Builders of machine tools, presses and transfer lines need an AC servo motor that drives an axis from a separate 200 V servo drive, reports its position, and holds the axis when power goes off. They bolt it to their own machine and couple it to a screw, belt pulley or gearbox. Some axes carry a vertical load, and all start and stop often, so the rotor must be light to accelerate. Coolant splashes the body. Some customers add a shaft seal of their own, 30 × 47 × 7 mm, which needs a seat.

We expect to sell 3,000 a year. The maker is an electric-motor firm with presswork, winding, machining, grinding, sheet-metal, welding, moulding, painting and test shops, and regular suppliers of castings, forgings, extrusions, sintered parts, electronics and standard parts.

| Item | Target or limit |
|---|---|
| Output | 5 kW at 3,000 rpm, continuous |
| Peak torque; top speed | 47.6 N m; 5,000 rpm |
| Drive | 200 V three-phase; 32 A continuous, 100 A peak |
| Rotating inertia, with brake | at most 16 kg cm² |
| Holding brake | at least 20 N m; 24 V DC ±10% to release |
| Position signal | 17 bits per turn, serial, 5 V |
| Shaft load | 1,176 N radial at mid-length, 392 N axial |
| Basic bearing life at that load, 3,000 rpm | at least 15,000 h |
| Surroundings | 40 °C air, on a 400 × 400 × 30 mm metal plate; IP67 except at the shaft |
| Length over all; height above axis | at most 420 mm; 130 mm |
| Mass | at most 22 kg |
| Machine face | 130 mm square flange, four M8 on a 145 mm circle, 110 h7 pilot 6 mm high |
| Shaft end | 28 h6 × 55 mm, tip 63 mm from the flange face, 8 × 7 × 50 key, M8 in the tip |
| Customer's plugs | mate with MS3102A24-10P (power) and MS3102A20-29P (signal) |

**Design reasoning**

**Torque inside a 130 mm square**

5 kW at 3,000 rpm is 5,000 / 314 = 15.9 N m, continuous. The flange fixes the body's width, so I can only trade rotor diameter against length. Torque follows rotor volume, and inertia follows volume times diameter squared.

I take a rotor 55 mm across and 160 mm long. Its volume is 0.38 litre, so the shear stress in the gap is 15.9 / (2 × 0.00038) = 21 kPa continuous and 63 kPa at 47.6 N m. As a solid of about 7.6 kg/litre it has ½ × 2.9 kg × (2.75 cm)² = 11 kg cm². A 70 mm rotor of the same volume would be only 99 mm long, which is tempting, but its core alone would have 11 × (70/55)² = 18 kg cm², over the limit of 16. The slim rotor wins.

It carries eight poles of 4 mm neodymium arcs, glued to a laminated yoke and held by a 0.5 mm glass band. That leaves a running gap of 0.75 mm to the 56.5 mm stator bore. With twelve teeth and eight poles the cogging repeats every 15°, so I set the rotor's two halves 7.5° apart to cancel its main part.

Each tooth has its own coil, which keeps the end turns short. Ten turns of three 1.4 mm wires carry 28 A at 28 / 4.6 = 6.1 A/mm². I estimate 16.6 N m at 28 A hot, 48 N m at 84 A, and 192 V at 5,000 rpm. Eight turns would ask 35 A of a 32 A drive; twelve would ask about 230 V of a 200 V one.

Neighbouring coils lie only 1.2 mm apart, with two liners between them, so no winding needle can pass. I therefore stamp the stator as a chain of teeth. The yoke is sheared behind eleven slots up to a 0.6 mm web and right through behind the twelfth, so the bonded stack opens out flat for winding. Each web bends 30° over about 2 mm, a strain of 0.6 × 0.52 / 4 = 8%. The field alternates at 200 Hz in the stator, so its sheets are 0.35 mm; the rotor's, where the flux is steady, are 0.5 mm.

**A frame that holds a hot core**

A cast barrel 216 mm long would need draft. At 1° that is 3.8 mm on the radius, most of a 6 mm wall. An aluminium extrusion has none, and it gives the fine ribs and the hollow corners for the M8 bolts for nothing. I saw it, bore it and shrink it on the core at 170 °C.

The interference is 0.2 mm, or 0.134 at the loosest. Aluminium outgrows steel by 118 × 90 × 11×10⁻⁶ = 0.117 mm between 20 and 110 °C, which is where I expect the frame to run. So 0.017 mm is left, and the grip ends near 123 °C.

The brackets, encoder cover and connector box have ribs, bosses and pockets, and 3,000 a year repays die-casting tools. They are A380 with drafted walls, machined at seats, joints and holes. The brackets' 119.98 mm spigots enter 120 mm seats, and a dowel clocks each one.

**Bearings for a side load**

The radial load acts 50.5 mm in front of the front bearing's centre, and the bearings stand 251 mm apart. The front one carries 1,176 × (1 + 50.5/251) = 1,413 N, plus 392 + 75 = 467 N axially with the wave washer. A 6206 would last about 9,500 h. A 6306 has an equivalent load of 0.56 × 1,413 + 1.95 × 467 = 1,700 N against a rating of 26.7 kN, which gives about 21,000 h from the load alone.

It is the fixed bearing, held by a circlip on the shaft and a 4 mm retainer plate in the bracket. The rear 6004 floats against the wave washer. Allowing 400 N on it, with rotor weight and magnetic pull, it lasts over 70,000 h. The same weight and pull put about 225 N more on the front one: 0.56 × 1,638 + 1.95 × 467 = 1,828 N, or about 17,000 h. Both have FKM seals, C3 clearance and grease for 150 °C.

The shaft is C45, ground on its journals. At the front bearing's rear edge, 57 N m of bending on a 29.5 mm section makes 23 MPa. The 28.6 mm circlip groove sees 21 MPa of bending and, at peak torque, 10.4 MPa of shear. With a notch factor of 3 that makes √(63² + 3 × 31²) = 83 MPa, against some 250 MPa of fatigue strength.

**Holding with the power off**

The brake sits between rotor and rear bearing. Six springs of 138 N press an armature on a disc, and the disc on a fixed plate. Two friction faces at 41.5 mm mean radius hold 2 × 0.35 × 828 × 0.0415 = 24 N m. A single face would need 1,380 N of spring for 20 N m, while I expect the coil at 21.6 V and 120 °C to pull 1,430 N across the new 0.2 mm gap and 1,165 N across 0.3. It would stick after a little wear.

The disc slides on a 44 mm square hub keyed to the shaft. Three shimmed spacers set the gap. The magnet's 43 mm bore lets the 42 mm rear bearing pass, so that bearing stays on the shaft when the bracket comes off.

The armature, fixed plate and retainer are laser cut, since 3,000 flat pieces don't call for a press tool; armature and plate are then ground. The magnet body and hub are turned.

**An encoder that follows the shaft**

A glass disc of 2,048 lines, each divided into 64, makes 131,072 steps, or 17 bits. It is read through a 0.2 mm gap. If the reader were fixed to the bracket, the housing would outgrow the shaft by 269 × 90 × 11×10⁻⁶ = 0.27 mm and more than double that gap. So the encoder has two small bearings of its own and rides on the shaft. A 0.3 mm spring plate stops it turning but lets it move along.

**Leads, sealing and assembly**

Three 6 mm² phase leads and the brake's pair rise through a grommet behind the core into the connector box. A separate earth lead goes to a screw in the frame inside the box. Bare lands at the box's corners carry the earth on to the receptacle's shell and set the gasket squeeze. The signal wires run half round the encoder, long enough to lift the cover. O-rings, FKM gaskets, bonded seals under the face screws and thread locker on the box screws close the housing.

The wound core is rolled shut and the frame shrunk on. The rotor goes in with the front bracket, held between centres against the magnets' pull. The rear bracket follows with its brake plugged in and released by 24 V, so the disc can find the hub's square. The encoder and cover come after it, and come off first for service.

**Check against the brief**

- 5 kW at 3,000 rpm, peak torque: to be tested. The estimates are 16.6 and 48 N m, at 28 and 84 A, within the drive's limits.
- 5,000 rpm: to be tested; 192 V of 200 leaves little. If it falls short, nine turns would ask 173 V and 31 A.
- Inertia: met by estimate, about 14 kg cm² with brake disc and hub.
- Brake: not shown yet. 24 N m new and 23.5 N m at a 0.4 mm gap, against 20, leave 15% for the springs' tolerance and their set in the heat, which must be worked out; it is 20.6 N m if friction falls to 0.3. Release on 21.6 V is to be tested.
- Position: to be tested. Disc and division are laid out for 17 bits, but the encoder board's controller, serial driver and voltage regulator aren't drawn, and the software is still to be written.
- Shaft load and bearing life: met, 83 MPa in the shaft and about 17,000 h at the front. Grease life at seats of 100 to 112 °C is to be tested.
- 40 °C air: to be tested. I expect 127 °C in the class F winding.
- IP67 except at the shaft: to be tested. The seat for the customer's seal is there, empty.
- Length: met, 377 mm. Height above axis: met, 115 mm.
- Mass: met by estimate, about 19 kg: core 6.6, rotor 4, frame and castings 3.4, brake 2, coils 1.9, the rest 1.2.
- Flange, pilot, shaft end and receptacles: met, as given.

Some weak spots stay open. The brake draws 23 W all the time it is released. At a worn gap of 0.4 mm it pulls about 850 N against 810 N of spring, so the manual must have it reshimmed before then. The frame is too hot to touch and carries a warning label. Before release, its manual must also tell the machine's builder to keep hands off it with an open guard. No sensor watches the winding, so the drive must guard against overload; a frame much above 120 °C would loosen the core. The drive can't feel clogged ribs, so a thermistor must go into the winding, and the buyers must say whether their drives can read it. A core that slips could let a vertical load drop. So the core must be pinned to the frame before release. The model doesn't yet have this pin, the thermistor or the manual's warnings. The slot liner's flap has to be bent aside for winding and laid back, which PPSU has yet to prove it can take.

design.py (build123d, millimetres) builds the pieces and their assembly, and ends with product, the parts list, where each made piece names the folder of its shop programs. Its other words: bodies: what moves as one, the first standing still; joins: how the copies of a body hold; joints: a tree, each at 0 in the pose drawn; after: joints that move first; stops: copies that meet at the end of a range; springs: their two ends; cables: drawn only; order: each copy with the way it comes from, and how far; show: about six seconds of the product at work; stands: false if it is held, hung or bolted down; mounted: what a wall, door or bench holds; in_place: wound, tied or threaded where it sits; carries: the load of its use; yearly: how many are made in a year; spec: the ratings, loads, sizes and flows of such a product; drives: what moves each axis; tools: tool points with their payload; tolerances: datums, sizes and fits that matter, by piece. Part 1 of 3:

FILE: design.py
"""5 kW, 3,000 rpm AC servo motor with a 24 V holding brake and a 17-bit encoder."""

import functools
import math

from build123d import *


# A size named ..._Z is a distance behind the flange face. Angles count about the shaft, seen from the rear, from the key's side.

# ---- Fits, threads and casting
PRESS = 0.05  # interference of pressed rings
SLIP, SPIGOT_PLAY, BRAKE_PLAY, STUB_PLAY = 0.04, 0.02, 0.1, 0.01  # clearance of hubs, of the brackets in the frame, of the brake in its recess and of the encoder, taken off the shaft
SEAT = 0.01  # oversize of a k5 bearing journal
TIGHT = 0.02  # interference of keys in their P9 keyways and of the plug in its socket
BOND = 0.02  # room for adhesive, round the encoder's bearings and beside the brake's socket
LEAD_IN = 0.5
EDGE_BREAK = 0.3  # chamfer on the cut edges that a hand meets
STOCK = 0.6  # machining stock on the die castings
DRAFT_OUT, DRAFT_IN, DRAFT_SHORT = 1.5, 2.5, 5
BLEND = 0.8  # inside corners of the castings
DRILL_POINT = 140
PITCH = {2.5: 0.45, 3: 0.5, 4: 0.7, 5: 0.8, 6: 1, 8: 1.25}
CLEAR = {2.5: 2.7, 3: 3.4, 4: 4.5, 5: 5.5, 6: 6.6}
CAP_HEADS = {4: (7, 3), 5: (8.5, 4), 6: (10, 5)}  # ISO 4762: head, key
PAN_HEADS = {2.5: (5, 2.1), 3: (5.6, 2.4), 5: (9.5, 3.7)}  # ISO 7045: head, height
COUNTERSINK = 2.24  # an ISO 10642 head over its thread
CENTRE_SINK = 1.25  # mouth of a 60 degree centre over its thread
BONDED_SEAL = (5.7, 9, 1)  # under the face screws, which reach the inside: bore, outside, thickness
LOCK_WASHERS = {3: (3.1, 6.2, 0.8), 5: (5.1, 9.2, 1.2)}  # DIN 127 B on the box screws and the earth screw

# ---- Front bracket
FLANGE, FLANGE_T, FLANGE_CORNER_D, FLANGE_BLEND = 130, 12, 165, 18
MOUNT_PCD, MOUNT_D = 145, 9  # the usual 130 servo flange, for M8 bolts
PILOT_D, PILOT_H = 109.98, 6  # 110 h7
PILOT_RING_ID, PILOT_CORD, PILOT_GROOVE_ID, PILOT_GROOVE_OD, PILOT_GROOVE_DEPTH = 101, 2.5, 102.2, 108.4, 2
PILOT_GROOVE_EDGE = 0.2  # broken less than the other edges, which leaves the lip a land
POCKETS, POCKET_ID, POCKET_OD, POCKET_DEPTH, POCKET_RIB, POCKET_CORNER, POCKET_FLOOR_R = 12, 52, 95, 3, 3, 3, 1.5
SEAL_SEAT_D, SEAL_SEAT_Z = 47, 1.5  # takes the optional 30 x 47 x 7 shaft seal
FACE_SCREW_PCD, FACE_SCREW_ANGLE, FACE_SCREW_PAD_R, FACE_SCREW_SINK_D, FACE_SCREW_Z = 88, 30, 8.5, 10, 0.5
TIE_PCD, TIE_ANGLE, TIE_SINK_D, TIE_SINK_DEPTH = 132, 30, 12, 6.5
SHAFT_HOLE_D, CLIP_ROOM_D, CLIP_ROOM_Z, SEAL_BOSS_D = 31, 65, 3, 53  # the room is cored down to the front wall round the seal seat
FRONT_BEARING, FRONT_BEARING_Z = (30, 72, 19), 5  # 6306
FRONT_BOSS_D, FRONT_BOSS_Z, FRONT_WALL_Z, FRONT_STEP_D, FRONT_STEP_Z = 78, 23.8, 0, 100, 6.7  # the step leaves 3.5 of wall behind the pilot's corner
FRONT_RIB, FRONT_RIB_Z, FACE_BOSS_D, FACE_BOSS_FOOT, FACE_CORE, FACE_LEAD = 2.5, 9, 10, (16, 3), (4.9, 13), (4.9, 10)
FLANGE_RIM, FLANGE_POCKET_FROM, FLANGE_POCKET_DEPTH, MOUNT_BOSS_D, FLANGE_CORE_D, FLANGE_CORES = 2.2, 9, 7, 16, 5, ((49, 40.5), (60, 44))  # the flange's hollow back
SPIGOT_D, SPIGOT_H, SPIGOT_ID = 120, 6, 114.4  # on both brackets
CORD, GROOVE_W, GROOVE_DEPTH, GROOVE_FROM = 1.5, 2, 1.2, 1.5  # housing O-rings
DOWEL_D, DOWEL_L, DOWEL_AT, DOWEL_HOLE = 3, 8, (-23, 60.5), 5  # clocks each bracket

# ---- Frame
FRAME_END_Z = 228
FRAME_L = FRAME_END_Z - FLANGE_T
FRAME_FLAT, CORNER_FLARE, CORNER_R = 82, 8, 8  # each hollow corner clears an ISO 7089 M8 washer
FLUTES, FLUTE_W, FLUTE_DEPTH = (31.5, 37), 3.5, 2.5
FINE_RIBS, FINE_PITCH, FINE_FIRST, FINE_R, PROFILE_R = 5, 2.3, 9.7, 0.65, 0.4
TIE_THREAD = 16.5
SHRINK = 0.2  # the frame goes on at 170 C, and still grips the smallest core at its working 110 C
LAND_D, LAND_L, LAND_RAMP, FRAME_SEAT_L = 116, 4, 6, 8  # the land that stops the core
WINDOW_W, WINDOW_L, WINDOW_Z = 20, 10, 207  # for the leads
GROMMET_WALL, GROMMET_LIP, GROMMET_GRIP = 1, 0.9, 7.4
EARTH_X, EARTH_Z, EARTH_TURN = -13.5, 197, -5
LABEL_T, LABEL_R = 0.2, 1.5
WARNING_BASE, WARNING_H, WARNING_X, WARNING_Z = 71, 55, 25.5, 109
RATING_W, RATING_L, RATING_Z = 28, 38, 45

# ---- Connector box and receptacles
BOX_Z, BOX_W, BOX_H, BOX_R, BOX_DRAFT = 194, 45.5, 29, 3, 1
BOX_ROOM, BOX_LID, BOX_BOSS_R, BOX_CORE = 39.5, 4, 5.5, (5.4, 22)
BOX_HOLE_D = 35.5  # panel hole for shell size 24
BOX_LAND_R, BOX_LAND_PLAY = 3.5, 0.2  # bare lands round the screws earth the box and the receptacle, and set the gaskets' squeeze
GASKET_T, GASKET_GAP, GASKET_WEB, GASKET_HOLE = 1, 0.8, 3.1, 3.2
SOCKET_FLANGE_T, SOCKET_H, SOCKET_THREAD_H, SOCKET_FLOOR, PIN_TOP = 3.2, 18, 14.5, 3, 15.5
SOCKET_BACK, CUP_L, POWER_BARREL, SIGNAL_BARREL = 7, 5, 34.9, 28.6  # behind the flanges of shell sizes 24 and 20
POWER_FLANGE, POWER_HOLES, POWER_THREAD, POWER_PIN_D, POWER_PIN_PCD = 44.5, 34.9, 38.1, 3.6, 20  # MS3102A24-10P, 1 1/2-18 UNEF
SIGNAL_FLANGE, SIGNAL_HOLES, SIGNAL_THREAD, SIGNAL_PIN_D, SIGNAL_PIN_PCDS = 38.1, 29.4, 31.75, 1.6, (18, 8.5)  # MS3102A20-29P, 1 1/4-18 UNEF
POWER_HOLE_D, SIGNAL_HOLE_D = 3.7, 3.2  # in the flanges of shell sizes 24 and 20
SIGNAL_Z, SIGNAL_PAD_Y = 293, 66
LUG_T, LUG_D, LUG_HOLE_D, LUG_BARREL_D, LUG_L = 1, 10, 5.3, 5.6, 15  # earth terminal, DIN 46234 5-6

# ---- Rear bracket and encoder cover
REAR_END_Z, REAR_D, REAR_DRAFT, REAR_EDGE_R = 268, 127, 1.2, 2
REAR_L = REAR_END_Z - FRAME_END_Z
EAR_L, EAR_R, EAR_SINK_R = 36, 7.6, 5.6
FIN_W, FIN_L, FIN_R, FIN_FIRST, FIN_PITCH, FINS, CORNER_FIN_R = 4.4, 37, 66.5, 148, 7.5, 3, 68.5  # ribs along two flanks, and a higher one on the diagonal
EAR_CORE, EAR_LEAD, EAR_HOLLOW, EAR_HOLLOW_AT = (8.8, 27), (5.8, 6), (8, 33), (58.2, 21.5)  # cored holes as (mouth, depth)
REAR_WALL, REAR_BOSS_D, REAR_BOSS_Z, REAR_RIB, BRAKE_BOSS_D, COVER_BOSS_D, COVER_BOSS_H, COVER_BOSS_TIE = 3.5, 52, 279.5, 2.5, 10, 8, 7.5, 4
REAR_BEARING, REAR_BEARING_Z, REAR_LEAD_IN = (20, 42, 12), 259.5, 1  # 6004: it passes through the brake, and stays on the shaft when the bracket comes off
BRAKE_RECESS_D, BRAKE_RECESS_DEPTH = 47, 2  # centres the brake
REGISTER_D, REGISTER_H, COVER_GROOVE_ID = 81, 1.5, 84
POST_PCD, POST_D, POST_Z, POST_THREAD, POST_ROOM_D = 71, 6, 283, 7, 62  # carry the encoder's spring plate
BRAKE_THREAD, BRAKE_CORE, COVER_THREAD = 7.8, (3.7, 9), 8.2
COVER_L, COVER_D, COVER_WALL, COVER_EDGE_R = 46, 87, 3, 5
COVER_FOOT_D, COVER_FOOT_T, COVER_PCD, COVER_ANGLE, COVER_EAR_R = 93, 5, 100, 45, 5.5
PAD_W, PAD_HOLE_D, PAD_PORT, PAD_BOSS_R, PAD_THREAD, PAD_WALL, PAD_POCKET_DEPTH = 39.5, 31, 32, 3, 7, 3, 5.5
PAD_L, PAD_DRAFT = SIGNAL_Z - REAR_END_Z + PAD_W / 2, 0.8
PAD_TOP_Y = SIGNAL_PAD_Y + 1.5 * STOCK  # as cast

# ---- Stator: 12 teeth, each with 10 turns of three 1.4 mm wires. Hot, 28 A give 16.6 N m and 84 A give 48 N m; 5,000 rpm at 28 A ask 192 V
TEETH, CORE_Z, CORE_L, SHEET, STATOR_SHEET = 12, 40, 160, 0.5, 0.35  # the stator's sheets are thinner than the rotor's, to run cool
SHEETS, STATOR_SHEETS = round(CORE_L / SHEET), round(CORE_L / STATOR_SHEET)
CORE_END_Z, STATOR_L = CORE_Z + CORE_L, STATOR_SHEETS * STATOR_SHEET
STATOR_D, STATOR_BORE, TOOTH_W, SHOE_X, YOKE_X, SLOT_MOUTH = 118, 56.5, 10.5, 30.5, 51, 4
SLOT_R = 0.3  # the punches round the corners of the slots, which are drawn sharp
PEG_X, PEG_D, PEG_L = 54.5, 3, 3  # stacking holes, which also take the insulators' pegs
HINGE_D, HINGE_L, HINGE_WEB = 1, 2, 0.6  # an oblong hole behind each slot leaves an even web, along which the core bends open for winding
STATOR_TURN = 15  # the leads leave between two coils
LINER_T, LINER_R, LINER_CUFF, LINER_SEAM, LINER_PLAY = 0.5, 0.3, 2.5, 0.8, 0.05  # the cuff at each end makes 3 of creepage to the core
LINER_L = CORE_L + 2 * LINER_CUFF
CAP_H, CAP_EDGE_R, CAP_WALL, CAP_FOOT = 4, 1.5, 1.8, (7, 2)  # tooth insulator; its flanks back the liners' cuffs
CAP_INNER, CAP_OUTER = (13, 7, 3), (20, 10, 6)  # its walls as (width, height, corner)
COIL_GAP = 0.6  # from a coil to the middle of its slot

# ---- Rotor: 8 poles
POLES, MAGNET_RINGS, YOKE_D, MAGNET_T, MAGNET_ARC, BAND_T = 8, 4, 46, 4, 38, 0.5
SKEW = 3.75  # from the driving tab to a pole; the rear half of the core is turned over, which cancels the cogging
MAGNET_L = CORE_L / MAGNET_RINGS
POLE_RIB, CORE_TAB, CORE_PLAY = (2.4, 1.2), (5, 2), 0.1  # (width, height) of the ribs between magnets and of the driving tab
BALANCE_D, BALANCE_T = 54, 4
SHAFT_D, SHAFT_TIP_Z, SHAFT_SHOULDER_Z, TIP_THREAD, TIP_CHAMFER = 27.99, -63, -8, 16, 1  # 28 h6, M8 in the tip
KEY_W, KEY_H, KEY_L, KEYWAY_DEPTH, KEY_Z = 8, 7, 50, 4, -36  # DIN 6885 A
COLLAR_D, CORE_SEAT_D, HUB_SEAT_D, NECK_D, NECK_Z, STUB_D = 38, 34, 30, 25, 231, 10
HUB_Z, HUB_L, HUB_KEY_L, STUB_Z, SHAFT_END_Z, STUB_THREAD = 204.5, 20.8, 18, 282, 294, 8.5  # the hub also backs the rear balance ring
RELIEF_L, RELIEF_DEPTH, RELIEF_R = 2.5, 0.25, 0.6  # grinding undercut at each shoulder
CLIP_GROOVE, CLIP_T, CLIP_SLOT, CLIP_W, CLIP_LUG, CLIP_GAP = 28.6, 1.5, 1.6, 3.5, 5, 4.2  # DIN 471 30 x 1.5
RING_GROOVE, RING_T, RING_SLOT, RING_W, RING_LUG, RING_GAP = 44.5, 1.75, 1.85, 4.1, 5.9, 7.1  # DIN 472 42 x 1.75
RETAINER_T, RETAINER_ID, RETAINER_OD, RETAINER_EAR_R = 4, 64, 80, 5.5  # its screws, at 2 N m, spring it 0.2 onto its bosses, which clamps the bearing with 3 kN
RETAINER_Z = FRONT_BEARING_Z + FRONT_BEARING[2]
WAVE_OD, WAVE_ID, WAVE_T, WAVE_H = 41.6, 35, 0.5, 2  # as fitted; it stands 4 high when free
WAVE_Z = REAR_BEARING_Z + REAR_BEARING[2]
RING_Z = WAVE_Z + WAVE_H

# ---- Brake: 6 springs of 138 N, on two linings at a mean radius of 41.5, hold 24 N m at their least friction of 0.35, and 20.6 N m at 0.3.
# At 21.6 V and 120 C the coil pulls 1,430 N across the new gap, 1,165 N across 0.3, and 850 N across 0.4, where the springs push 810 N
BRAKE_D, BRAKE_BORE, BRAKE_Z, BRAKE_L, BRAKE_SPIGOT_D, BRAKE_SPIGOT_H = 110, 43, 232, 24, BRAKE_RECESS_D - BRAKE_PLAY, 1.5
COIL_ID, COIL_OD, COIL_DEPTH, COIL_POTTING = 64, 88, 18, 0.4
BRAKE_PCD, SPACER_ANGLE, SPRING_ANGLE, BRAKE_SCREW_ANGLE, LEAD_ANGLE = 99, 0, 30, 60, 45
SPRINGS, SPRING_D, SPRING_WIRE, SPRING_COILS, SPRING_FREE, SPRING_HOLE_D, SPRING_HOLE_DEPTH = 6, 7.6, 1.4, 10, 29.6, 8, 21
AIR_GAP, ARMATURE_T, ARMATURE_ID, PLATE_T, PLATE_ID = 0.2, 5.8, 44, 3.8, 62
DISC_D, DISC_T, LINING_ID, LINING_T = 89, 3, 77, 1  # the spacers keep the loose disc within 0.5 of the axis
HUB_FLATS, HUB_FLAT_L, HUB_D, HUB_LEAD_IN, HUB_KEYWAY, DISC_PLAY, DISC_CORNER_R = 44, 8, 52, 1, 3.3, 0.15, 3
SPACER_D, SPACER_THREAD, GUIDE_PLAY, SCREW_NOTCH_W, LEAD_SLOT_W, LEAD_SLOT_DEPTH = 9, 8, 0.5, 10, 6, 6
BRAKE_SOCKET, BRAKE_SOCKET_LIP, BRAKE_SOCKET_R = (5, 7, 8), (10, 1), 54  # in the rim of the plate: (height, width, length), lip as (width, thickness)
BRAKE_PLUG, BRAKE_PLUG_IN, BRAKE_PLUG_PITCH = (3, 5.4, 9), 5, 2.5
SHIM = (4.06, 8, 0.5)  # DIN 988 under each spacer, picked in steps of 0.05 to set the gap within 0.025
SPACER_L = AIR_GAP + ARMATURE_T + DISC_T + 2 * LINING_T - SHIM[2]
SPRING_L = SPRING_HOLE_DEPTH + AIR_GAP
ARMATURE_Z = BRAKE_Z - AIR_GAP - ARMATURE_T
DISC_Z = ARMATURE_Z - LINING_T - DISC_T
PLATE_Z = DISC_Z - LINING_T - PLATE_T

# ---- Encoder: 2048 lines, each divided into 64, make 17 bits. Parallel light passes the disc and a reticle just above it; all parts are rated for 125 C
FLEX_T, FLEX_ID, FLEX_OD, FLEX_TAB_R, FLEX_PCD = 0.3, 61, 68, 3.7, 38  # spring plate
ENCODER_D, ENCODER_L, ENCODER_LIP, ENCODER_LIP_D, ENCODER_ROOM_D = 58, 17, 1, 22, 45
ENCODER_BEARING = (15, 24, 5)  # 6802
ENCODER_SPACER_ID, ENCODER_SPACER_T = 15.2, 1  # between the inner rings
ENCODER_WAVE = (21, 23.7, 0.3)  # pushes the outer rings apart, so that the disc runs without play: bore, outside, thickness; it stands 1.9 high when free
ENCODER_TURN = 180  # its plug faces away from the receptacle, so that the leads are long enough to lift the cover
ENCODER_Z = POST_Z + FLEX_T
ENCODER_FLOOR = ENCODER_LIP + 2 * ENCODER_BEARING[2] + ENCODER_SPACER_T
SLEEVE_L, SLEEVE_BORE_L, SLEEVE_SHOULDER, SLEEVE_FLANGE = 18, 13, (17.5, 1), (24, 1.5)  # the hollow hub; steps as (diameter, height)
CODE_D, CODE_ID, CODE_T = 42, 14, 1
CODE_Z = ENCODER_Z + ENCODER_FLOOR + SLEEVE_SHOULDER[1] + SLEEVE_FLANGE[1]
LAMP_R, LAMP_ANGLE, LAMP_HOLE_D, LAMP_SLOT_W, LAMP_SLOT_DEPTH = 18, 210, 4.8, 6, 7
LAMP_FLANGE, LAMP_CAN, LAMP_LENS = (5.4, 0.5), (4.7, 4.5), (4, 5.7)  # TO-46 with a lens; steps as (diameter, top)
RECEIVER_W, RECEIVER_T, RETICLE_T = 4, 0.8, 1
BOARD_SHIM = (3, 6, 0.5)  # DIN 988 under each board screw, picked to leave 0.2 +-0.05 between disc and reticle
BOARD_PIN_D, BOARD_PIN_L, BOARD_PIN_DEPTH, BOARD_PIN_HOLE_D = 2, 6, 3.5, 2.1  # two dowels keep the reticle over the tracks
BOARD_T, BOARD_ID, BOARD_PCD, BOARD_ANGLE, ENCODER_THREAD = 1.6, 14, 51, 30, 7
BOARD_Z = ENCODER_Z + ENCODER_L + BOARD_SHIM[2]
HEADER_Y, HEADER_WAYS, HEADER_PITCH, HEADER, PLUG, PLUG_OUT = 15, 4, 2, (12, 9.4, 6.4), (9.8, 10, 4.4), 4  # Molex DuraClik, side entry
LAMP_PAD_R, LAMP_PAD_PITCH = 11.5, 2.5
TAG_T, TAG_L = 0.4, 9  # the shield's lug

# ---- Wiring, in PTFE-insulated wire
POWER_WIRE, LINK_WIRE, BRAKE_WIRE, SIGNAL_WIRE, LAMP_WIRE = 3.8, 3, 1.4, 1, 0.7  # phases and earth are 6 mm2
LINK_RADII, LINK_Z, LEAD_Z = (35, 40.5, 46), 213.2, 211.5  # each phase's links have a circle of their own
LEAD_PITCH, EARTH_LOOP_R, PIGTAIL_R, SIGNAL_LOOP_R, SHIELD_LOOP_Z = 4.2, 11, 55.5, 34, 288  # the leads in the grommet, the brake's pigtail and the service loops
FIRST_TEETH, PHASE_COLOURS = (75, 135, 105), ("red", "white", "blue")


TOP, BASE = (Align.CENTER, Align.CENTER, Align.MAX), (Align.CENTER, Align.CENTER, Align.MIN)
DIAGONAL = Plane((0, 0, 0), z_dir=(1, -1, 0))
FLIP = Rot(180, 0, 0)


def tan(angle):
    return math.tan(math.radians(angle))


def polar(radius, angle):
    return radius * math.cos(math.radians(angle)), radius * math.sin(math.radians(angle))


def bolt_circle(count, pcd, first, z):
    return [(*polar(pcd / 2, first + 360 * k / count), z) for k in range(count)]


def corners(pitch):
    return [(x * pitch / 2, y * pitch / 2) for x, y in ((-1, -1), (-1, 1), (1, 1), (1, -1))]


def outline(points, plane=Plane.XY):
    """A face through points (u, v); a third number rounds that corner."""
    with BuildSketch(plane) as sketch:
        Polygon(*[p[:2] for p in points], align=None)
        for u, v, *radius in points:
            if radius:
                fillet(sketch.vertices().sort_by_distance((u, v, 0))[0], radius[0])
    return sketch.sketch


def section(points):
    """Half of a round piece, from (radius, z) points, to revolve about z."""
    return outline(points, Plane.XZ)


def ring(inner, outer, z0, z1, edge=0):
    """The section of a plain ring, with its four edges chamfered."""
    a, b = inner / 2, outer / 2
    if not edge:
        return section([(a, z0), (b, z0), (b, z1), (a, z1)])
    return section([(a + edge, z0), (b - edge, z0), (b, z0 + edge), (b, z1 - edge), (b - edge, z1), (a + edge, z1), (a, z1 - edge), (a, z0 + edge)])


def drill_depth(size, thread):
    """How deep the tap drill's full diameter goes for a blind thread."""
    return round(thread + 2 * PITCH[size], 1)


def point_length(d):
    return d / 2 / tan(DRILL_POINT / 2)


@functools.cache
def blind_hole(d, depth):
    """A drilled hole that goes down from z = 0."""
    with BuildPart() as hole:
        revolve(section([(0, 0), (d / 2, 0), (d / 2, -depth), (0, -depth - point_length(d))]), Axis.Z)
    return hole.part


@functools.cache
def tapped_hole(size, thread):
    """A blind tapped hole that goes down from z = 0."""
    with BuildPart() as hole:
        add(blind_hole(size - PITCH[size], drill_depth(size, thread)))
        Cylinder(size / 2, thread, align=TOP)
    return hole.part


@functools.cache
def broken_mouth(d):
    """The chamfer on a hole that goes down from z = 0."""
    with BuildPart() as mouth:
        Cone(d / 2, d / 2 + EDGE_BREAK, EDGE_BREAK, align=TOP)
    return mouth.part


def from_front(z):
    """A face that looks toward the shaft's tip. Patterns on it are mirrored in y."""
    return Plane((0, 0, z), x_dir=(1, 0, 0), z_dir=(0, 0, -1))


def on_top(y, z):
    """A face that looks up: its x is the motor's, its y points to the front."""
    return Plane((0, y, z), x_dir=(1, 0, 0), z_dir=(0, 1, 0))


def spigot_profile(face, way):
    """A bracket's spigot with its O-ring groove, from the tip to the joint face. way: +1 if it points to the rear."""
    r, floor = (SPIGOT_D - SPIGOT_PLAY) / 2, SPIGOT_D / 2 - GROOVE_DEPTH
    heights = [(r - LEAD_IN, SPIGOT_H), (r, SPIGOT_H - LEAD_IN), (r, GROOVE_FROM + GROOVE_W), (floor, GROOVE_FROM + GROOVE_W), (floor, GROOVE_FROM), (r, GROOVE_FROM), (r, 0)]
    return [(radius, face + way * h) for radius, h in heights]


def drafted(face, height, angle, edge=0):
    """A face raised along z with draft, or sunk if height is negative; edge rounds its far end."""
    way = math.copysign(1, height)
    with BuildPart() as block:
        extrude(face, abs(height), dir=(0, 0, way))
        draft(block.faces().filter_by(Plane.XY, reverse=True), Plane((0, 0, face.center().Z), z_dir=(0, 0, way)), angle)
        if edge:
            fillet(block.faces().sort_by(Axis((0, 0, 0), (0, 0, way)))[-1].edges(), edge)
    return block.part


def new_corners(casting):
    """Where a casting's last feature meets the rest, off the parting plane."""
    return [edge for edge in casting.edges(Select.NEW) if edge.center().Z > 0]


@functools.cache
def core_pin(d, depth):
    """A cored hole that rises from z = 0, with the draft that its depth asks for."""
    with BuildPart() as pin:
        Cone(d / 2, d / 2 - depth * tan(10 / math.sqrt(depth)), depth, align=BASE)
    return pin.part


def rim_at(part, plane):
    """The outer boundary of a piece's flat face in a plane."""
    faces = [face for face in part.faces().filter_by(plane) if abs(plane.to_local_coords(face.center()).Z) < 0.001]
    return max(faces, key=lambda face: face.area).outer_wire()


def square_opening(width, pitch, boss):
    """A square less the four screw bosses in its corners."""
    with BuildSketch() as opening:
        Rectangle(width, width)
        with GridLocations(pitch + 2 * boss, pitch + 2 * boss, 2, 2):
            RectangleRounded(4 * boss, 4 * boss, boss, mode=Mode.SUBTRACT)
        fillet([v for v in opening.vertices() if max(abs(v.X), abs(v.Y)) > width / 2 - 0.01], 1.2)
    return opening.sketch


# ---------------------------------------------------------------- housing


@functools.cache
def flange_pockets():
    """Two pockets and two cored holes in each corner hollow the flange from its back."""
    rim, start, back = FLANGE / 2 - FLANGE_RIM, FLANGE_POCKET_FROM, FLANGE_T + STOCK
    boss_side = polar(MOUNT_PCD / 2, 45)[0] - MOUNT_BOSS_D / 2
    with BuildSketch(Plane.XY.offset(back)) as corner:
        Polygon((start, rim), (start, 2 * start), (boss_side, 2 * start), (boss_side, rim - 7), (boss_side + 4, rim), align=None)
        Polygon((rim, start), (rim, 2 * start + 1.5), (boss_side, 2 * start + 1.5), (boss_side, start), align=None)
        Circle(SPIGOT_D / 2 + 1.5 * STOCK, mode=Mode.SUBTRACT)
        fillet(corner.vertices(), 1.1)
    with BuildPart() as pockets:
        with PolarLocations(0, 4):
            add([drafted(face, -FLANGE_POCKET_DEPTH, DRAFT_SHORT - 1.3, 0.5) for face in corner.sketch.faces()])
            with Locations(*[(x, y, back) for x, y in FLANGE_CORES]):
                add(core_pin(FLANGE_CORE_D, FLANGE_POCKET_DEPTH).rotate(Axis.X, 180))
    return pockets.part


@functools.cache
def front_casting():
    """The front bracket as it leaves the die, parted on the flange's back."""
    nose, back, tip, boss = -PILOT_H - STOCK, FLANGE_T + STOCK, FLANGE_T + SPIGOT_H + STOCK, FRONT_BOSS_Z + STOCK
    seal, bore, step = SEAL_SEAT_D / 2 - STOCK / 2, FRONT_BEARING[1] / 2 - STOCK / 2, FRONT_STEP_D / 2
    room, seal_boss = CLIP_ROOM_D / 2 - STOCK, SEAL_BOSS_D / 2
    lean = lambda height, angle=DRAFT_IN: height * tan(angle)
    with BuildPart() as casting:
        with BuildSketch(Plane.XY.offset(back)) as plate:
            Rectangle(FLANGE, FLANGE)
            Circle(FLANGE_CORNER_D / 2, mode=Mode.INTERSECT)
            fillet(plate.vertices(), FLANGE_BLEND)
        extrude(amount=-back - STOCK)
        draft(casting.faces().filter_by(Plane.XY, reverse=True), from_front(back), DRAFT_OUT)
        revolve(section([(0, nose), (PILOT_D / 2 + STOCK / 2, nose), (PILOT_D / 2 + STOCK, -STOCK), (SPIGOT_D / 2 + STOCK, back), (SPIGOT_D / 2 + STOCK / 2, tip), (0, tip)]), Axis.Z)
        # the hollow back, with the bearing boss standing in it
        revolve(section([(0, tip), (0, boss), (FRONT_BOSS_D / 2, boss), (FRONT_BOSS_D / 2 + lean(boss - tip), tip)]), Axis.Z)
        revolve(section([(SPIGOT_ID / 2, tip), (SPIGOT_ID / 2 - lean(tip - FRONT_STEP_Z), FRONT_STEP_Z, 3), (step, FRONT_WALL_Z, 3),
                         (FRONT_BOSS_D / 2 + lean(boss - FRONT_WALL_Z), FRONT_WALL_Z, 1.2), (FRONT_BOSS_D / 2 + lean(boss - tip), tip)]), Axis.Z, mode=Mode.SUBTRACT)
        with BuildSketch(Plane.XY.offset(FRONT_RIB_Z)):
            with PolarLocations((FRONT_BOSS_D + SPIGOT_ID) / 4, 6, FACE_SCREW_ANGLE):
                Rectangle((SPIGOT_ID - FRONT_BOSS_D) / 2 + 2, FRONT_RIB)
        extrude(amount=FRONT_WALL_Z - FRONT_RIB_Z - 1, taper=-DRAFT_SHORT / 1.5)
        # the face screws' bosses are lugs on the bearing boss
        with BuildSketch(Plane.XY.offset(boss)):
            with PolarLocations((FACE_SCREW_PCD - FACE_BOSS_D) / 2, 3, FACE_SCREW_ANGLE):
                SlotCenterToCenter(FACE_BOSS_D, FACE_BOSS_D)
        extrude(amount=FRONT_WALL_Z - boss, taper=-DRAFT_IN)
        with Locations((0, 0, 0)), PolarLocations(FACE_SCREW_PCD / 2, 3, FACE_SCREW_ANGLE):
            Cone(FACE_BOSS_FOOT[0] / 2, FACE_BOSS_D / 2 + lean(boss) - 0.5, FACE_BOSS_FOOT[1] + 1, align=BASE)
        with Locations(from_front(boss)), PolarLocations(FACE_SCREW_PCD / 2, 3, -FACE_SCREW_ANGLE):
            add(core_pin(*FACE_CORE), mode=Mode.SUBTRACT)
        add(flange_pockets(), mode=Mode.SUBTRACT)
        # cores for the seal seat, the shaft's hole and the bearing seat
        seal_floor, room_floor, shoulder, hole = SEAL_SEAT_Z - STOCK, CLIP_ROOM_Z + STOCK, FRONT_BEARING_Z + STOCK, SHAFT_HOLE_D / 2 - STOCK
        revolve(section([(0, nose), (seal, nose), (seal - lean(seal_floor - nose, DRAFT_SHORT), seal_floor, 1), (hole - STOCK / 2, seal_floor), (hole, room_floor),
                         (seal_boss - lean(room_floor - FRONT_WALL_Z, DRAFT_SHORT + 1), room_floor), (seal_boss, FRONT_WALL_Z, 1), (room - lean(shoulder - FRONT_WALL_Z, DRAFT_SHORT), FRONT_WALL_Z, 1),
                         (room, shoulder), (bore - lean(boss - shoulder), shoulder, 1), (bore, boss), (0, boss)]), Axis.Z, mode=Mode.SUBTRACT)
        # twelve pockets between ribs; three ribs swell round the face screws
        with BuildSketch(Plane.XY.offset(nose)) as pockets:
            Circle(POCKET_OD / 2)
            Circle(POCKET_ID / 2, mode=Mode.SUBTRACT)
            with PolarLocations(POCKET_OD / 4, POCKETS):
                Rectangle(POCKET_OD / 2 + POCKET_RIB, POCKET_RIB, mode=Mode.SUBTRACT)
            with PolarLocations(FACE_SCREW_PCD / 2, 3, FACE_SCREW_ANGLE):
                Circle(FACE_SCREW_PAD_R, mode=Mode.SUBTRACT)
            fillet(pockets.vertices(), POCKET_CORNER)
        add([drafted(face, POCKET_DEPTH + STOCK, DRAFT_SHORT + 1, POCKET_FLOOR_R) for face in pockets.sketch.faces()], mode=Mode.SUBTRACT)
        # cored leads for the bolt holes and counterbores
        with Locations((0, 0, -STOCK)):
            with PolarLocations(MOUNT_PCD / 2, 4, 45):
                Cone(MOUNT_D / 2 - STOCK / 2, MOUNT_D / 2 - STOCK / 2 - lean(back + STOCK, 3), back + STOCK, align=BASE, mode=Mode.SUBTRACT)
            with PolarLocations(TIE_PCD / 2, 4, TIE_ANGLE):
                Cone(TIE_SINK_D / 2 - STOCK / 2, TIE_SINK_D / 2 - STOCK / 2 - lean(TIE_SINK_DEPTH, DRAFT_SHORT), TIE_SINK_DEPTH, align=BASE, mode=Mode.SUBTRACT)
        with Locations((0, 0, nose)), PolarLocations(FACE_SCREW_PCD / 2, 3, FACE_SCREW_ANGLE):
            Cone(FACE_SCREW_SINK_D / 2 - STOCK / 2, FACE_SCREW_SINK_D / 2 - STOCK / 2 - lean(FACE_SCREW_Z + PILOT_H, DRAFT_SHORT), FACE_SCREW_Z + PILOT_H, align=BASE, mode=Mode.SUBTRACT)
        with Locations((0, 0, FACE_SCREW_Z - STOCK)), PolarLocations(FACE_SCREW_PCD / 2, 3, FACE_SCREW_ANGLE):
            add(core_pin(*FACE_LEAD), mode=Mode.SUBTRACT)
    return casting.part


# Turned faces of the front bracket, as (radius, z)
PILOT_PROFILE = [(PILOT_D / 2 - 0.3, -PILOT_H), (PILOT_D / 2, 0.3 - PILOT_H), (PILOT_D / 2, 0, 0.4), (FLANGE_CORNER_D / 2 + 1, 0)]
SEAL_SEAT_PROFILE = [(SEAL_SEAT_D / 2 + LEAD_IN, -PILOT_H), (SEAL_SEAT_D / 2, LEAD_IN - PILOT_H), (SEAL_SEAT_D / 2, SEAL_SEAT_Z, 0.4), (SHAFT_HOLE_D / 2, SEAL_SEAT_Z)]
FRONT_SEAT_PROFILE = [(FRONT_BEARING[1] / 2 + LEAD_IN, FRONT_BOSS_Z), (FRONT_BEARING[1] / 2, FRONT_BOSS_Z - LEAD_IN), (FRONT_BEARING[1] / 2, FRONT_BEARING_Z, 0.4), (CLIP_ROOM_D / 2, FRONT_BEARING_Z),
                      (CLIP_ROOM_D / 2, CLIP_ROOM_Z, 0.4), (SHAFT_HOLE_D / 2, CLIP_ROOM_Z)]


def make_front_bracket():
    rim, inside, behind = FLANGE_CORNER_D / 2 + 1, SPIGOT_ID / 2 - 2, FRONT_BOSS_Z + 2 * STOCK
    inner, outer, floor, edge = PILOT_GROOVE_ID / 2, PILOT_GROOVE_OD / 2, PILOT_GROOVE_DEPTH - PILOT_H, PILOT_GROOVE_EDGE
    with BuildPart() as bracket:
        add(front_casting())
        revolve(section([*PILOT_PROFILE, (rim, -2 * PILOT_H), (0, -2 * PILOT_H), (0, behind), (FRONT_SEAT_PROFILE[0][0], behind), *FRONT_SEAT_PROFILE, *SEAL_SEAT_PROFILE[::-1]]), Axis.Z, mode=Mode.SUBTRACT)
        revolve(section([(0, FRONT_BOSS_Z), (inside, FRONT_BOSS_Z), (inside, FLANGE_T + SPIGOT_H), *spigot_profile(FLANGE_T, 1), (rim, FLANGE_T), (rim, behind), (0, behind)]), Axis.Z, mode=Mode.SUBTRACT)
        revolve(section([(inner - edge, -PILOT_H), (outer + edge, -PILOT_H), (outer, edge - PILOT_H), (outer, floor), (inner, floor), (inner, edge - PILOT_H)]), Axis.Z, mode=Mode.SUBTRACT)
        with PolarLocations(MOUNT_PCD / 2, 4, 45):
            Hole(MOUNT_D / 2)
        with Locations(from_front(0)), PolarLocations(TIE_PCD / 2, 4, -TIE_ANGLE):
            CounterBoreHole(CLEAR[6] / 2, TIE_SINK_D / 2, TIE_SINK_DEPTH)
            add(broken_mouth(TIE_SINK_D), mode=Mode.SUBTRACT)
        with Locations(from_front(-PILOT_H)), PolarLocations(FACE_SCREW_PCD / 2, 3, -FACE_SCREW_ANGLE):
            CounterBoreHole(CLEAR[5] / 2, FACE_SCREW_SINK_D / 2, FACE_SCREW_Z + PILOT_H)
            add(broken_mouth(FACE_SCREW_SINK_D), mode=Mode.SUBTRACT)
        with Locations((*DOWEL_AT, FLANGE_T)):
            add(blind_hole(DOWEL_D + 0.1, DOWEL_HOLE), mode=Mode.SUBTRACT)
        for face in (from_front(0), Plane.XY.offset(FLANGE_T)):
            chamfer(rim_at(bracket, face).edges(), EDGE_BREAK)
            with Locations(face), PolarLocations(MOUNT_PCD / 2, 4, 45):
                add(broken_mouth(MOUNT_D), mode=Mode.SUBTRACT)
    return bracket.part


@functools.cache
def frame_profile():
    """The extrusion's outside: a square with fluted sides and finely ribbed hollow corners."""
    half, edge = FLANGE / 2, FRAME_FLAT / 2
    apex = (edge + half * tan(CORNER_FLARE)) / (1 + tan(CORNER_FLARE))
    ribs = [polar(FINE_FIRST + k * FINE_PITCH, -CORNER_FLARE) for k in range(FINE_RIBS)]
    with BuildSketch() as eighth:
        add(outline([(0, 0), (half, 0), (half, edge), (apex, apex, CORNER_R), (edge, half), (0, half)]))
        split(bisect_by=DIAGONAL, keep=Keep.TOP)
        with Locations((apex, apex)), Locations(*ribs):
            Circle(FINE_R, mode=Mode.SUBTRACT)
        with Locations(*[(half, y) for y in FLUTES]):
            Rectangle(2 * FLUTE_DEPTH, FLUTE_W, mode=Mode.SUBTRACT)
        fillet([v for v in eighth.vertices() if v.X > apex + CORNER_R and v.Y > 0], PROFILE_R)
    with BuildSketch() as profile:
        with PolarLocations(0, 4):
            add([eighth.sketch, eighth.sketch.mirror(DIAGONAL)])
    return profile.sketch


def frame_bore():
    """The frame's bore from the rear end to the front, as (radius, z from the front end)."""
    seat, core, land, stop = SPIGOT_D / 2, (STATOR_D - SHRINK) / 2, LAND_D / 2, CORE_Z - FLANGE_T
    return [(seat + LEAD_IN, FRAME_L), (seat, FRAME_L - 1.2), (seat, FRAME_L - FRAME_SEAT_L), (core, FRAME_L - FRAME_SEAT_L - 2.5), (core, stop), (land, stop),
            (land, stop - LAND_L), (seat, stop - LAND_L - LAND_RAMP), (seat, 1.2), (seat + LEAD_IN, 0)]


def make_frame():
    top, wall = FLANGE / 2, 2 * (FLANGE - STATOR_D)
    with BuildPart() as frame:
        extrude(frame_profile(), FRAME_L)
        chamfer(frame.faces().filter_by(Plane.XY).edges(), EDGE_BREAK)
        revolve(section([(0, FRAME_L), *frame_bore(), (0, 0)]), Axis.Z, mode=Mode.SUBTRACT)
        for face, mirrored in ((from_front(0), -1), (Plane.XY.offset(FRAME_L), 1)):
            with Locations(face):
                with PolarLocations(TIE_PCD / 2, 4, mirrored * TIE_ANGLE):
                    add(tapped_hole(6, TIE_THREAD), mode=Mode.SUBTRACT)
                with Locations((DOWEL_AT[0], mirrored * DOWEL_AT[1])):
                    Cylinder(DOWEL_D / 2, DOWEL_L / 2, align=TOP, mode=Mode.SUBTRACT)
                    add(blind_hole(DOWEL_D - 0.2, DOWEL_L / 2 + 1), mode=Mode.SUBTRACT)
        with BuildSketch(on_top(top, WINDOW_Z - FLANGE_T)):
            SlotOverall(WINDOW_W, WINDOW_L)
        with BuildSketch(on_top(top, BOX_Z - FLANGE_T)):
            with GridLocations(POWER_HOLES, POWER_HOLES, 2, 2):
                Circle(3 / 2)  # M3
            with Locations((EARTH_X, BOX_Z - EARTH_Z)):
                Circle(5 / 2)  # M5
        extrude(amount=-wall, mode=Mode.SUBTRACT)
    return frame.part


@functools.cache
def rear_casting():
    """The rear bracket as it leaves the die, parted on its joint face; z counts from the frame's end."""
    face, tip, end, floor = -STOCK, -SPIGOT_H - STOCK, REAR_L + STOCK, REAR_L - REAR_WALL
    seat, boss_end, plateau = BRAKE_Z + BRAKE_L - FRAME_END_Z - STOCK, REAR_BOSS_Z - FRAME_END_Z + STOCK, REAR_L + REGISTER_H
    bore, boss, room = REAR_BEARING[1] / 2 - STOCK / 2, REAR_BOSS_D / 2, SPIGOT_ID / 2
    lean = lambda height, angle=DRAFT_SHORT: height * tan(angle)
    x, y = polar(TIE_PCD / 2, TIE_ANGLE)
    with BuildPart() as casting:
        revolve(section([(0, tip), (SPIGOT_D / 2 + STOCK / 2, tip), (SPIGOT_D / 2 + STOCK, face), (REAR_D / 2, face), (REAR_D / 2 - lean(end, REAR_DRAFT), end, REAR_EDGE_R), (REGISTER_D / 2 + STOCK, end),
                         (REGISTER_D / 2 + STOCK / 2, plateau), (boss + lean(boss_end - plateau), plateau, 1), (boss, boss_end), (0, boss_end)]), Axis.Z)
        # four ears for the long screws, each flush with one side of the frame
        with BuildSketch(Plane.XY.offset(face)):
            with PolarLocations(0, 4):
                add(outline([(room, 0), (x + EAR_R, y / 2, 2 * EAR_R), (x + EAR_R, y + EAR_R, EAR_R), (x - EAR_R / 2, y + EAR_R, EAR_R / 2), (x - 1.6 * EAR_R, y)]))
        extrude(amount=EAR_L - face, taper=REAR_DRAFT)
        with PolarLocations(0, 4), Locations(from_front(end)), Locations((EAR_HOLLOW_AT[0], -EAR_HOLLOW_AT[1])):
            add(core_pin(*EAR_HOLLOW), mode=Mode.SUBTRACT)
        with Locations((0, 0, face)), PolarLocations(TIE_PCD / 2, 4, TIE_ANGLE):
            add(core_pin(*EAR_CORE), mode=Mode.SUBTRACT)
        with Locations(from_front(EAR_L)), PolarLocations(TIE_PCD / 2, 4, -TIE_ANGLE):
            add(core_pin(*EAR_LEAD), mode=Mode.SUBTRACT)
        with Locations((0, 0, EAR_L)), PolarLocations(TIE_PCD / 2, 4, TIE_ANGLE):
            Cone(EAR_SINK_R, EAR_SINK_R + lean(end - EAR_L + 1), end - EAR_L + 1, align=BASE, mode=Mode.SUBTRACT)
        # ribs along two opposite flanks
        with BuildSketch(Plane.XY.offset(face)):
            for angle, tip_r in ((135, CORNER_FIN_R), *[(FIN_FIRST + k * FIN_PITCH, FIN_R) for k in range(FINS)]):
                with PolarLocations((room + tip_r) / 2, 2, angle):
                    RectangleRounded(tip_r - room, FIN_W, BLEND + FIN_L * tan(REAR_DRAFT))
        extrude(amount=FIN_L - face, taper=REAR_DRAFT)
        fillet(new_corners(casting), BLEND)
        with BuildSketch(Plane.XY.offset(POST_Z - FRAME_END_Z + STOCK)):
            with PolarLocations((POST_PCD / 2 + boss + 1) / 2, 2):
                SlotCenterToCenter(POST_PCD / 2 - boss - 1, POST_D)
        extrude(amount=REAR_END_Z - POST_Z - STOCK, taper=-DRAFT_IN)
        fillet(new_corners(casting), BLEND)
        revolve(section([(0, tip), (room, tip), (room - lean(floor - tip, DRAFT_OUT), floor, 2), (boss + lean(floor - seat), floor, 1.5), (boss, seat), (bore, seat), (bore - lean(floor - seat, 3.5), floor),
                         (bore, boss_end), (bore, boss_end + 2 * POST_D), (0, boss_end + 2 * POST_D)]), Axis.Z, mode=Mode.SUBTRACT)
        # ribs and bosses that carry the brake, and bosses for the cover's screws
        with BuildSketch(Plane.XY.offset(seat + 1)):
            with PolarLocations((boss + room) / 2, 6, BRAKE_SCREW_ANGLE):
                Rectangle(room - boss + 2, REAR_RIB)
        extrude(amount=floor - seat, taper=-DRAFT_SHORT / 1.5)
        fillet(new_corners(casting), BLEND)
        with Locations((0, 0, seat)), PolarLocations(BRAKE_PCD / 2, 3, BRAKE_SCREW_ANGLE):
            Cone(BRAKE_BOSS_D / 2, BRAKE_BOSS_D / 2 + lean(floor - seat + 1, DRAFT_SHORT / 1.5), floor - seat + 1, align=BASE)
            add(core_pin(*BRAKE_CORE), mode=Mode.SUBTRACT)
        with BuildSketch(Plane.XY.offset(floor - COVER_BOSS_H)) as bosses:
            with PolarLocations(COVER_PCD / 2, 4, COVER_ANGLE):
                Circle(COVER_BOSS_D / 2)
                Rectangle(COVER_BOSS_D, COVER_BOSS_TIE, align=(Align.MIN, Align.CENTER))
            fillet([v for v in bosses.vertices() if COVER_PCD / 2 < math.hypot(v.X, v.Y) < (COVER_PCD + COVER_BOSS_D) / 2], 2 * BLEND)
        extrude(amount=COVER_BOSS_H + 1, taper=-DRAFT_SHORT / 1.5)
        fillet(new_corners(casting), BLEND)
    return casting.part


def brake_seat_profile():
    """The rear bracket's seat and recess for the brake, and the mouth of its bearing bore, as (radius, z from the frame's end)."""
    seat, recess, bore = BRAKE_Z + BRAKE_L - FRAME_END_Z, BRAKE_RECESS_D / 2, REAR_BEARING[1] / 2
    floor = seat + BRAKE_RECESS_DEPTH
    return [(BRAKE_D / 2 + LEAD_IN, seat), (recess + LEAD_IN, seat), (recess, seat + LEAD_IN), (recess, floor), (bore + REAR_LEAD_IN, floor), (bore, floor + REAR_LEAD_IN)]


def make_rear_bracket():
    rim, boss_end, post, seat = FLANGE_CORNER_D / 2, REAR_BOSS_Z - FRAME_END_Z, POST_Z - FRAME_END_Z, brake_seat_profile()
    bore, register, ring_end = REAR_BEARING[1] / 2, (REGISTER_D - 2 * SLIP) / 2, RING_Z + RING_T - FRAME_END_Z
    with BuildPart() as bracket:
        add(rear_casting())
        revolve(section([(0, -2 * SPIGOT_H), (rim, -2 * SPIGOT_H), (rim, 0), *spigot_profile(0, -1)[::-1], (seat[0][0], -SPIGOT_H), *seat,
                         (bore, boss_end - LEAD_IN), (bore + LEAD_IN, boss_end), (POST_ROOM_D / 2, boss_end), (POST_ROOM_D / 2, post), (register, post), (register, post + 2), (0, post + 2)]), Axis.Z, mode=Mode.SUBTRACT)
        revolve(section([(register - LEAD_IN, REAR_L + REGISTER_H), (register, REAR_L + REGISTER_H - LEAD_IN), (register, REAR_L), (rim, REAR_L), (rim, REAR_L + REGISTER_H)]), Axis.Z, mode=Mode.SUBTRACT)
        revolve(ring(COVER_GROOVE_ID, COVER_GROOVE_ID + 2 * GROOVE_W, REAR_L - GROOVE_DEPTH, REAR_L), Axis.Z, mode=Mode.SUBTRACT)
        revolve(ring(REAR_BEARING[1] - 1, RING_GROOVE, ring_end - RING_SLOT, ring_end), Axis.Z, mode=Mode.SUBTRACT)
        with PolarLocations(TIE_PCD / 2, 4, TIE_ANGLE):
            Hole(CLEAR[6] / 2)
        with Locations(from_front(0)), Locations((DOWEL_AT[0], -DOWEL_AT[1])):
            add(blind_hole(DOWEL_D + 0.1, DOWEL_HOLE), mode=Mode.SUBTRACT)
        with Locations(from_front(seat[0][1])), PolarLocations(BRAKE_PCD / 2, 3, -BRAKE_SCREW_ANGLE):
            add(tapped_hole(5, BRAKE_THREAD), mode=Mode.SUBTRACT)
        with Locations((0, 0, REAR_L)), PolarLocations(COVER_PCD / 2, 4, COVER_ANGLE):
            add(tapped_hole(4, COVER_THREAD), mode=Mode.SUBTRACT)
        with Locations((0, 0, post)), PolarLocations(POST_PCD / 2, 2):
            add(tapped_hole(3, POST_THREAD), mode=Mode.SUBTRACT)
    return bracket.part


def cover_room():
    """The inside of the encoder cover."""
    mouth, top = REGISTER_D / 2 - STOCK / 2, COVER_L - COVER_WALL
    with BuildPart() as room:
        revolve(section([(0, -STOCK), (mouth, -STOCK), (mouth - top * tan(DRAFT_OUT), top, COVER_EDGE_R - COVER_WALL), (0, top)]), Axis.Z)
    return room.part


def cover_port():
    """The tapered way for the encoder's leads, down through the pad; a slide forms it."""
    with BuildPart() as port:
        with Locations(on_top(PAD_TOP_Y, SIGNAL_Z - REAR_END_Z) * FLIP):
            add(drafted(square_opening(PAD_PORT, SIGNAL_HOLES, PAD_BOSS_R).face(), PAD_TOP_Y - REGISTER_D / 2 + PAD_PORT / 5, 1.8))
    return port.part


def pad_pocket():
    """Hollows the pad from the foot."""
    with BuildSketch(Plane.XY.offset(-STOCK)) as pocket:
        Rectangle(PAD_W - 2 * PAD_WALL, SIGNAL_PAD_Y - PAD_WALL, align=(Align.CENTER, Align.MIN))
        Circle(COVER_FOOT_D / 2 - 1.5, mode=Mode.SUBTRACT)
        fillet(pocket.vertices(), 2)
    return drafted(pocket.sketch.face(), PAD_POCKET_DEPTH + STOCK, DRAFT_SHORT, 1)


@functools.cache
def cover_casting():
    """The encoder cover as it leaves the die, parted on its foot."""
    with BuildPart() as casting:
        revolve(section([(0, -STOCK), (COVER_D / 2, -STOCK), (COVER_D / 2 - COVER_L * tan(DRAFT_OUT), COVER_L, COVER_EDGE_R), (0, COVER_L)]), Axis.Z)
        with BuildSketch(Plane.XY.offset(-STOCK)) as foot:
            Circle(COVER_FOOT_D / 2)
            with PolarLocations(COVER_PCD / 2 - COVER_EAR_R / 2, 4, COVER_ANGLE):
                SlotCenterToCenter(COVER_EAR_R, 2 * COVER_EAR_R)
            fillet([v for v in foot.vertices() if math.hypot(v.X, v.Y) < COVER_FOOT_D / 2 + 0.1 and abs(v.Y) > 1], 2)
        extrude(amount=COVER_FOOT_T + STOCK, taper=DRAFT_IN)
        fillet(new_corners(casting), BLEND)
        with BuildSketch(Plane.XY.offset(-STOCK)):
            Rectangle(PAD_W, PAD_TOP_Y, align=(Align.CENTER, Align.MIN))
        extrude(amount=PAD_L + STOCK, taper=PAD_DRAFT)
        fillet(new_corners(casting), BLEND)
        add([cover_room(), cover_port(), pad_pocket()], mode=Mode.SUBTRACT)
    return casting.part

def make_encoder_cover():
    with BuildPart() as cover:
        add(cover_casting())
        split(bisect_by=Plane.XY, keep=Keep.TOP)
        split(bisect_by=on_top(SIGNAL_PAD_Y, 0), keep=Keep.BOTTOM)
        chamfer([*rim_at(cover, Plane.XY).edges(), *rim_at(cover, on_top(SIGNAL_PAD_Y, 0)).edges()], EDGE_BREAK)
        Cylinder(REGISTER_D / 2, REGISTER_H + 1, align=BASE, mode=Mode.SUBTRACT)
        with PolarLocations(COVER_PCD / 2, 4, COVER_ANGLE):
            Hole(CLEAR[4] / 2)
        with Locations(on_top(SIGNAL_PAD_Y, SIGNAL_Z - REAR_END_Z)), GridLocations(SIGNAL_HOLES, SIGNAL_HOLES, 2, 2):
            add(tapped_hole(3, PAD_THREAD), mode=Mode.SUBTRACT)
    return cover.part


@functools.cache
def box_casting():
    """The connector box as it leaves the die, parted on its foot."""
    mouth = BOX_HOLE_D / 2 - STOCK / 2
    with BuildPart() as casting:
        with BuildSketch(Plane.XY.offset(-STOCK)):
            RectangleRounded(BOX_W, BOX_W, BOX_R)
        extrude(amount=BOX_H + 2 * STOCK, taper=BOX_DRAFT)
        with Locations((0, 0, -STOCK)):
            add(drafted(square_opening(BOX_ROOM, POWER_HOLES, BOX_BOSS_R).face(), BOX_H + STOCK - BOX_LID, 2, 0.8), mode=Mode.SUBTRACT)
        with Locations((0, 0, BOX_H - BOX_LID - 1)):
            Cone(mouth - (BOX_LID + 1 + STOCK) * tan(DRAFT_SHORT), mouth, BOX_LID + 1 + STOCK, align=BASE, mode=Mode.SUBTRACT)
        with Locations((0, 0, -STOCK)), GridLocations(POWER_HOLES, POWER_HOLES, 2, 2):
            add(core_pin(*BOX_CORE), mode=Mode.SUBTRACT)
    return casting.part


def make_connector_box():
    with BuildPart() as box:
        add(box_casting())
        split(bisect_by=Plane.XY, keep=Keep.TOP)
        split(bisect_by=Plane.XY.offset(BOX_H), keep=Keep.BOTTOM)
        # the gaskets' seats leave a land standing in each corner
        with BuildSketch(Plane.XY, Plane.XY.offset(BOX_H - GASKET_GAP)):
            Rectangle(BOX_W, BOX_W)
            with GridLocations(POWER_HOLES + 2 * BOX_LAND_R, POWER_HOLES + 2 * BOX_LAND_R, 2, 2):
                RectangleRounded(4 * BOX_LAND_R, 4 * BOX_LAND_R, BOX_LAND_R, mode=Mode.SUBTRACT)
        extrude(amount=GASKET_GAP, mode=Mode.SUBTRACT)
        Hole(BOX_HOLE_D / 2)
        with GridLocations(POWER_HOLES, POWER_HOLES, 2, 2):
            Hole(CLEAR[3] / 2)
    return box.part


def make_box_gasket():
    """A ring that passes inside the box's lands."""
    notch = BOX_LAND_R + BOX_LAND_PLAY
    with BuildPart() as gasket:
        with BuildSketch():
            add(square_opening(POWER_FLANGE, POWER_HOLES, notch))
            add(square_opening(POWER_FLANGE - 2 * GASKET_WEB, POWER_HOLES, notch + GASKET_WEB), mode=Mode.SUBTRACT)
        extrude(amount=GASKET_T)
    return gasket.part


def make_pad_gasket():
    width = SIGNAL_HOLES + GASKET_HOLE + 2 * GASKET_WEB
    with BuildPart() as gasket:
        with BuildSketch():
            RectangleRounded(width, width, BOX_R)
            Circle(PAD_HOLE_D / 2, mode=Mode.SUBTRACT)
            with GridLocations(SIGNAL_HOLES, SIGNAL_HOLES, 2, 2):
                Circle(GASKET_HOLE / 2, mode=Mode.SUBTRACT)
        extrude(amount=GASKET_T)
    return gasket.part


def make_warning_label():
    with BuildPart() as label:
        extrude(outline([(0, -WARNING_BASE / 2, LABEL_R), (0, WARNING_BASE / 2, LABEL_R), (-WARNING_H, 0, LABEL_R)]), LABEL_T, dir=(0, 0, 1))
    return label.part


def make_rating_label():
    with BuildPart() as label:
        with BuildSketch():
            RectangleRounded(RATING_W, RATING_L, LABEL_R)
        extrude(amount=LABEL_T)
    return label.part


# ---------------------------------------------------------------- stator

HALF_PITCH = 180 / TEETH
HINGE_R = (STATOR_D - HINGE_D) / 2 - HINGE_WEB


def slot_point(x, y):
    """A point given along and across a tooth, seen from the middle of the slot beside it."""
    return polar(math.hypot(x, y), math.degrees(math.atan2(y, x)) - HALF_PITCH)


def slot_outline():
    """One stator slot about +x, open to the bore."""
    mouth = SLOT_MOUTH / 2
    shoe_end = (SHOE_X - mouth * math.sin(math.radians(HALF_PITCH))) / math.cos(math.radians(HALF_PITCH))
    side = [(STATOR_BORE / 2 - 1, -mouth), (shoe_end, -mouth), slot_point(SHOE_X, TOOTH_W / 2), slot_point(YOKE_X, TOOTH_W / 2)]
    return [*side, slot_point(YOKE_X, YOKE_X * tan(HALF_PITCH)), *[(x, -y) for x, y in reversed(side)]]


def make_stator_lamination():
    """A chain of twelve teeth. The die shears its yoke from each slot to the hinge hole behind it, in cuts that have no width.
    The bonded stack is opened out flat on its hinges, each tooth is wound in the open, and the chain is rolled shut for the frame."""
    with BuildPart() as lamination:
        with BuildSketch():
            Circle(STATOR_D / 2)
            Circle(STATOR_BORE / 2, mode=Mode.SUBTRACT)
            with PolarLocations(0, TEETH, HALF_PITCH):
                add(outline(slot_outline()), mode=Mode.SUBTRACT)
            with PolarLocations(HINGE_R, TEETH - 1, 3 * HALF_PITCH, 360 - 2 * HALF_PITCH):
                SlotCenterToCenter(HINGE_L, HINGE_D, rotation=90, mode=Mode.SUBTRACT)
            with PolarLocations(HINGE_R + HINGE_D, 1, HALF_PITCH):
                SlotCenterToCenter(2 * HINGE_D, HINGE_D, mode=Mode.SUBTRACT)  # parts the chain's ends
            with PolarLocations(PEG_X, TEETH):
                Circle(PEG_D / 2, mode=Mode.SUBTRACT)
        extrude(amount=STATOR_SHEET)
    return lamination.part


def liner_face(depth):
    """A face of the liner on one flank of a tooth, which runs along x: over the slot's mouth, along shoe, tooth and yoke, and back down the slot's middle."""
    middle = lambda x: x * tan(HALF_PITCH) - LINER_PLAY
    shoe, flank, yoke, tip, bend = SHOE_X + depth, TOOTH_W / 2 + depth, YOKE_X - depth, SHOE_X + LINER_T + LINER_SEAM, LINER_R + LINER_T - depth
    flap = depth / math.cos(math.radians(HALF_PITCH))
    return [(shoe, middle(SHOE_X)), (shoe, flank, bend), (yoke, flank, bend), (yoke, middle(yoke) - flap, bend), (tip, middle(tip) - flap)]


def make_slot_liner():
    """Wraps one side of a coil, and so also parts it from the next phase; it is centred on the core's length."""
    with BuildPart() as liner:
        extrude(outline([*liner_face(0), *liner_face(LINER_T)[::-1]]), LINER_L / 2, both=True)
    return liner.part


def saddle_hollow():
    """Cores the insulator's saddle from below, to an even wall."""
    with BuildSketch() as hollow, Locations(((SHOE_X + YOKE_X) / 2, 0)):
        RectangleRounded(YOKE_X - SHOE_X, TOOTH_W - 2 * CAP_WALL, 1)
    return drafted(hollow.sketch.face(), CAP_H - CAP_WALL, DRAFT_IN, 0.5)


def make_tooth_insulator():
    """Caps one end of a tooth, which runs along x; z = 0 lies on the core."""
    walls = ((SHOE_X - CAP_WALL / 2, *CAP_INNER), (YOKE_X + CAP_WALL / 2, *CAP_OUTER))
    with BuildPart() as cap:
        with BuildSketch(Plane.YZ.offset(walls[0][0])) as saddle:
            Trapezoid(TOOTH_W, CAP_H, 90 - DRAFT_OUT, align=(Align.CENTER, Align.MIN))
            fillet(saddle.vertices().group_by(Axis.Y)[-1], CAP_EDGE_R)
        extrude(amount=walls[1][0] - walls[0][0])
        for x, width, height, corner in walls:
            with BuildSketch(), Locations((x, 0)):
                Rectangle(CAP_WALL, width)
            extrude(amount=height, taper=1)
            fillet(cap.edges(Select.LAST).filter_by(Axis.X).group_by(Axis.Z)[-1], corner)
        fillet([edge for edge in cap.edges() if SHOE_X - 0.2 < edge.center().X < YOKE_X + 0.2 and abs(edge.center().Y) < TOOTH_W / 2 and 0 < edge.center().Z < CAP_H + 0.1
                and edge.length < TOOTH_W], 0.5)
        with BuildSketch(), Locations((PEG_X - 0.5, 0)):
            Rectangle(2 * (PEG_X - 0.5 - walls[1][0]), CAP_FOOT[0])
        extrude(amount=CAP_FOOT[1], taper=DRAFT_OUT)
        with Locations((PEG_X, 0)):
            Cone(PEG_D / 2 - 0.2, PEG_D / 2 - 0.05, PEG_L, align=TOP)
        add(saddle_hollow(), mode=Mode.SUBTRACT)
    return cap.part


COIL_FROM, COIL_TO = SHOE_X + LINER_T + LINER_R, YOKE_X - LINER_T - LINER_R


def coil_build(x):
    """How thick the winding lies on the tooth at x from the axis."""
    return x * tan(HALF_PITCH) - TOOTH_W / 2 - LINER_T - COIL_GAP


def make_stator_coil():
    """One tooth's winding as a whole, centred on the core's length."""
    width, length, corner = TOOTH_W + 2 * LINER_T, STATOR_L + 2 * CAP_H, CAP_EDGE_R
    with BuildPart() as coil:
        for x in (COIL_FROM, COIL_TO):
            with BuildSketch(Plane.YZ.offset(x)):
                RectangleRounded(width + 2 * coil_build(x), length + 2 * coil_build(x), corner + coil_build(x))
        loft(ruled=True)
        with BuildSketch(Plane.YZ.offset(COIL_FROM)):
            RectangleRounded(width, length, corner)
        extrude(amount=COIL_TO - COIL_FROM, mode=Mode.SUBTRACT)
    return coil.part


# ---------------------------------------------------------------- rotor

FRONT_CLIP_Z, HUB_CLIP_Z = FRONT_BEARING_Z - CLIP_T, HUB_Z + HUB_L
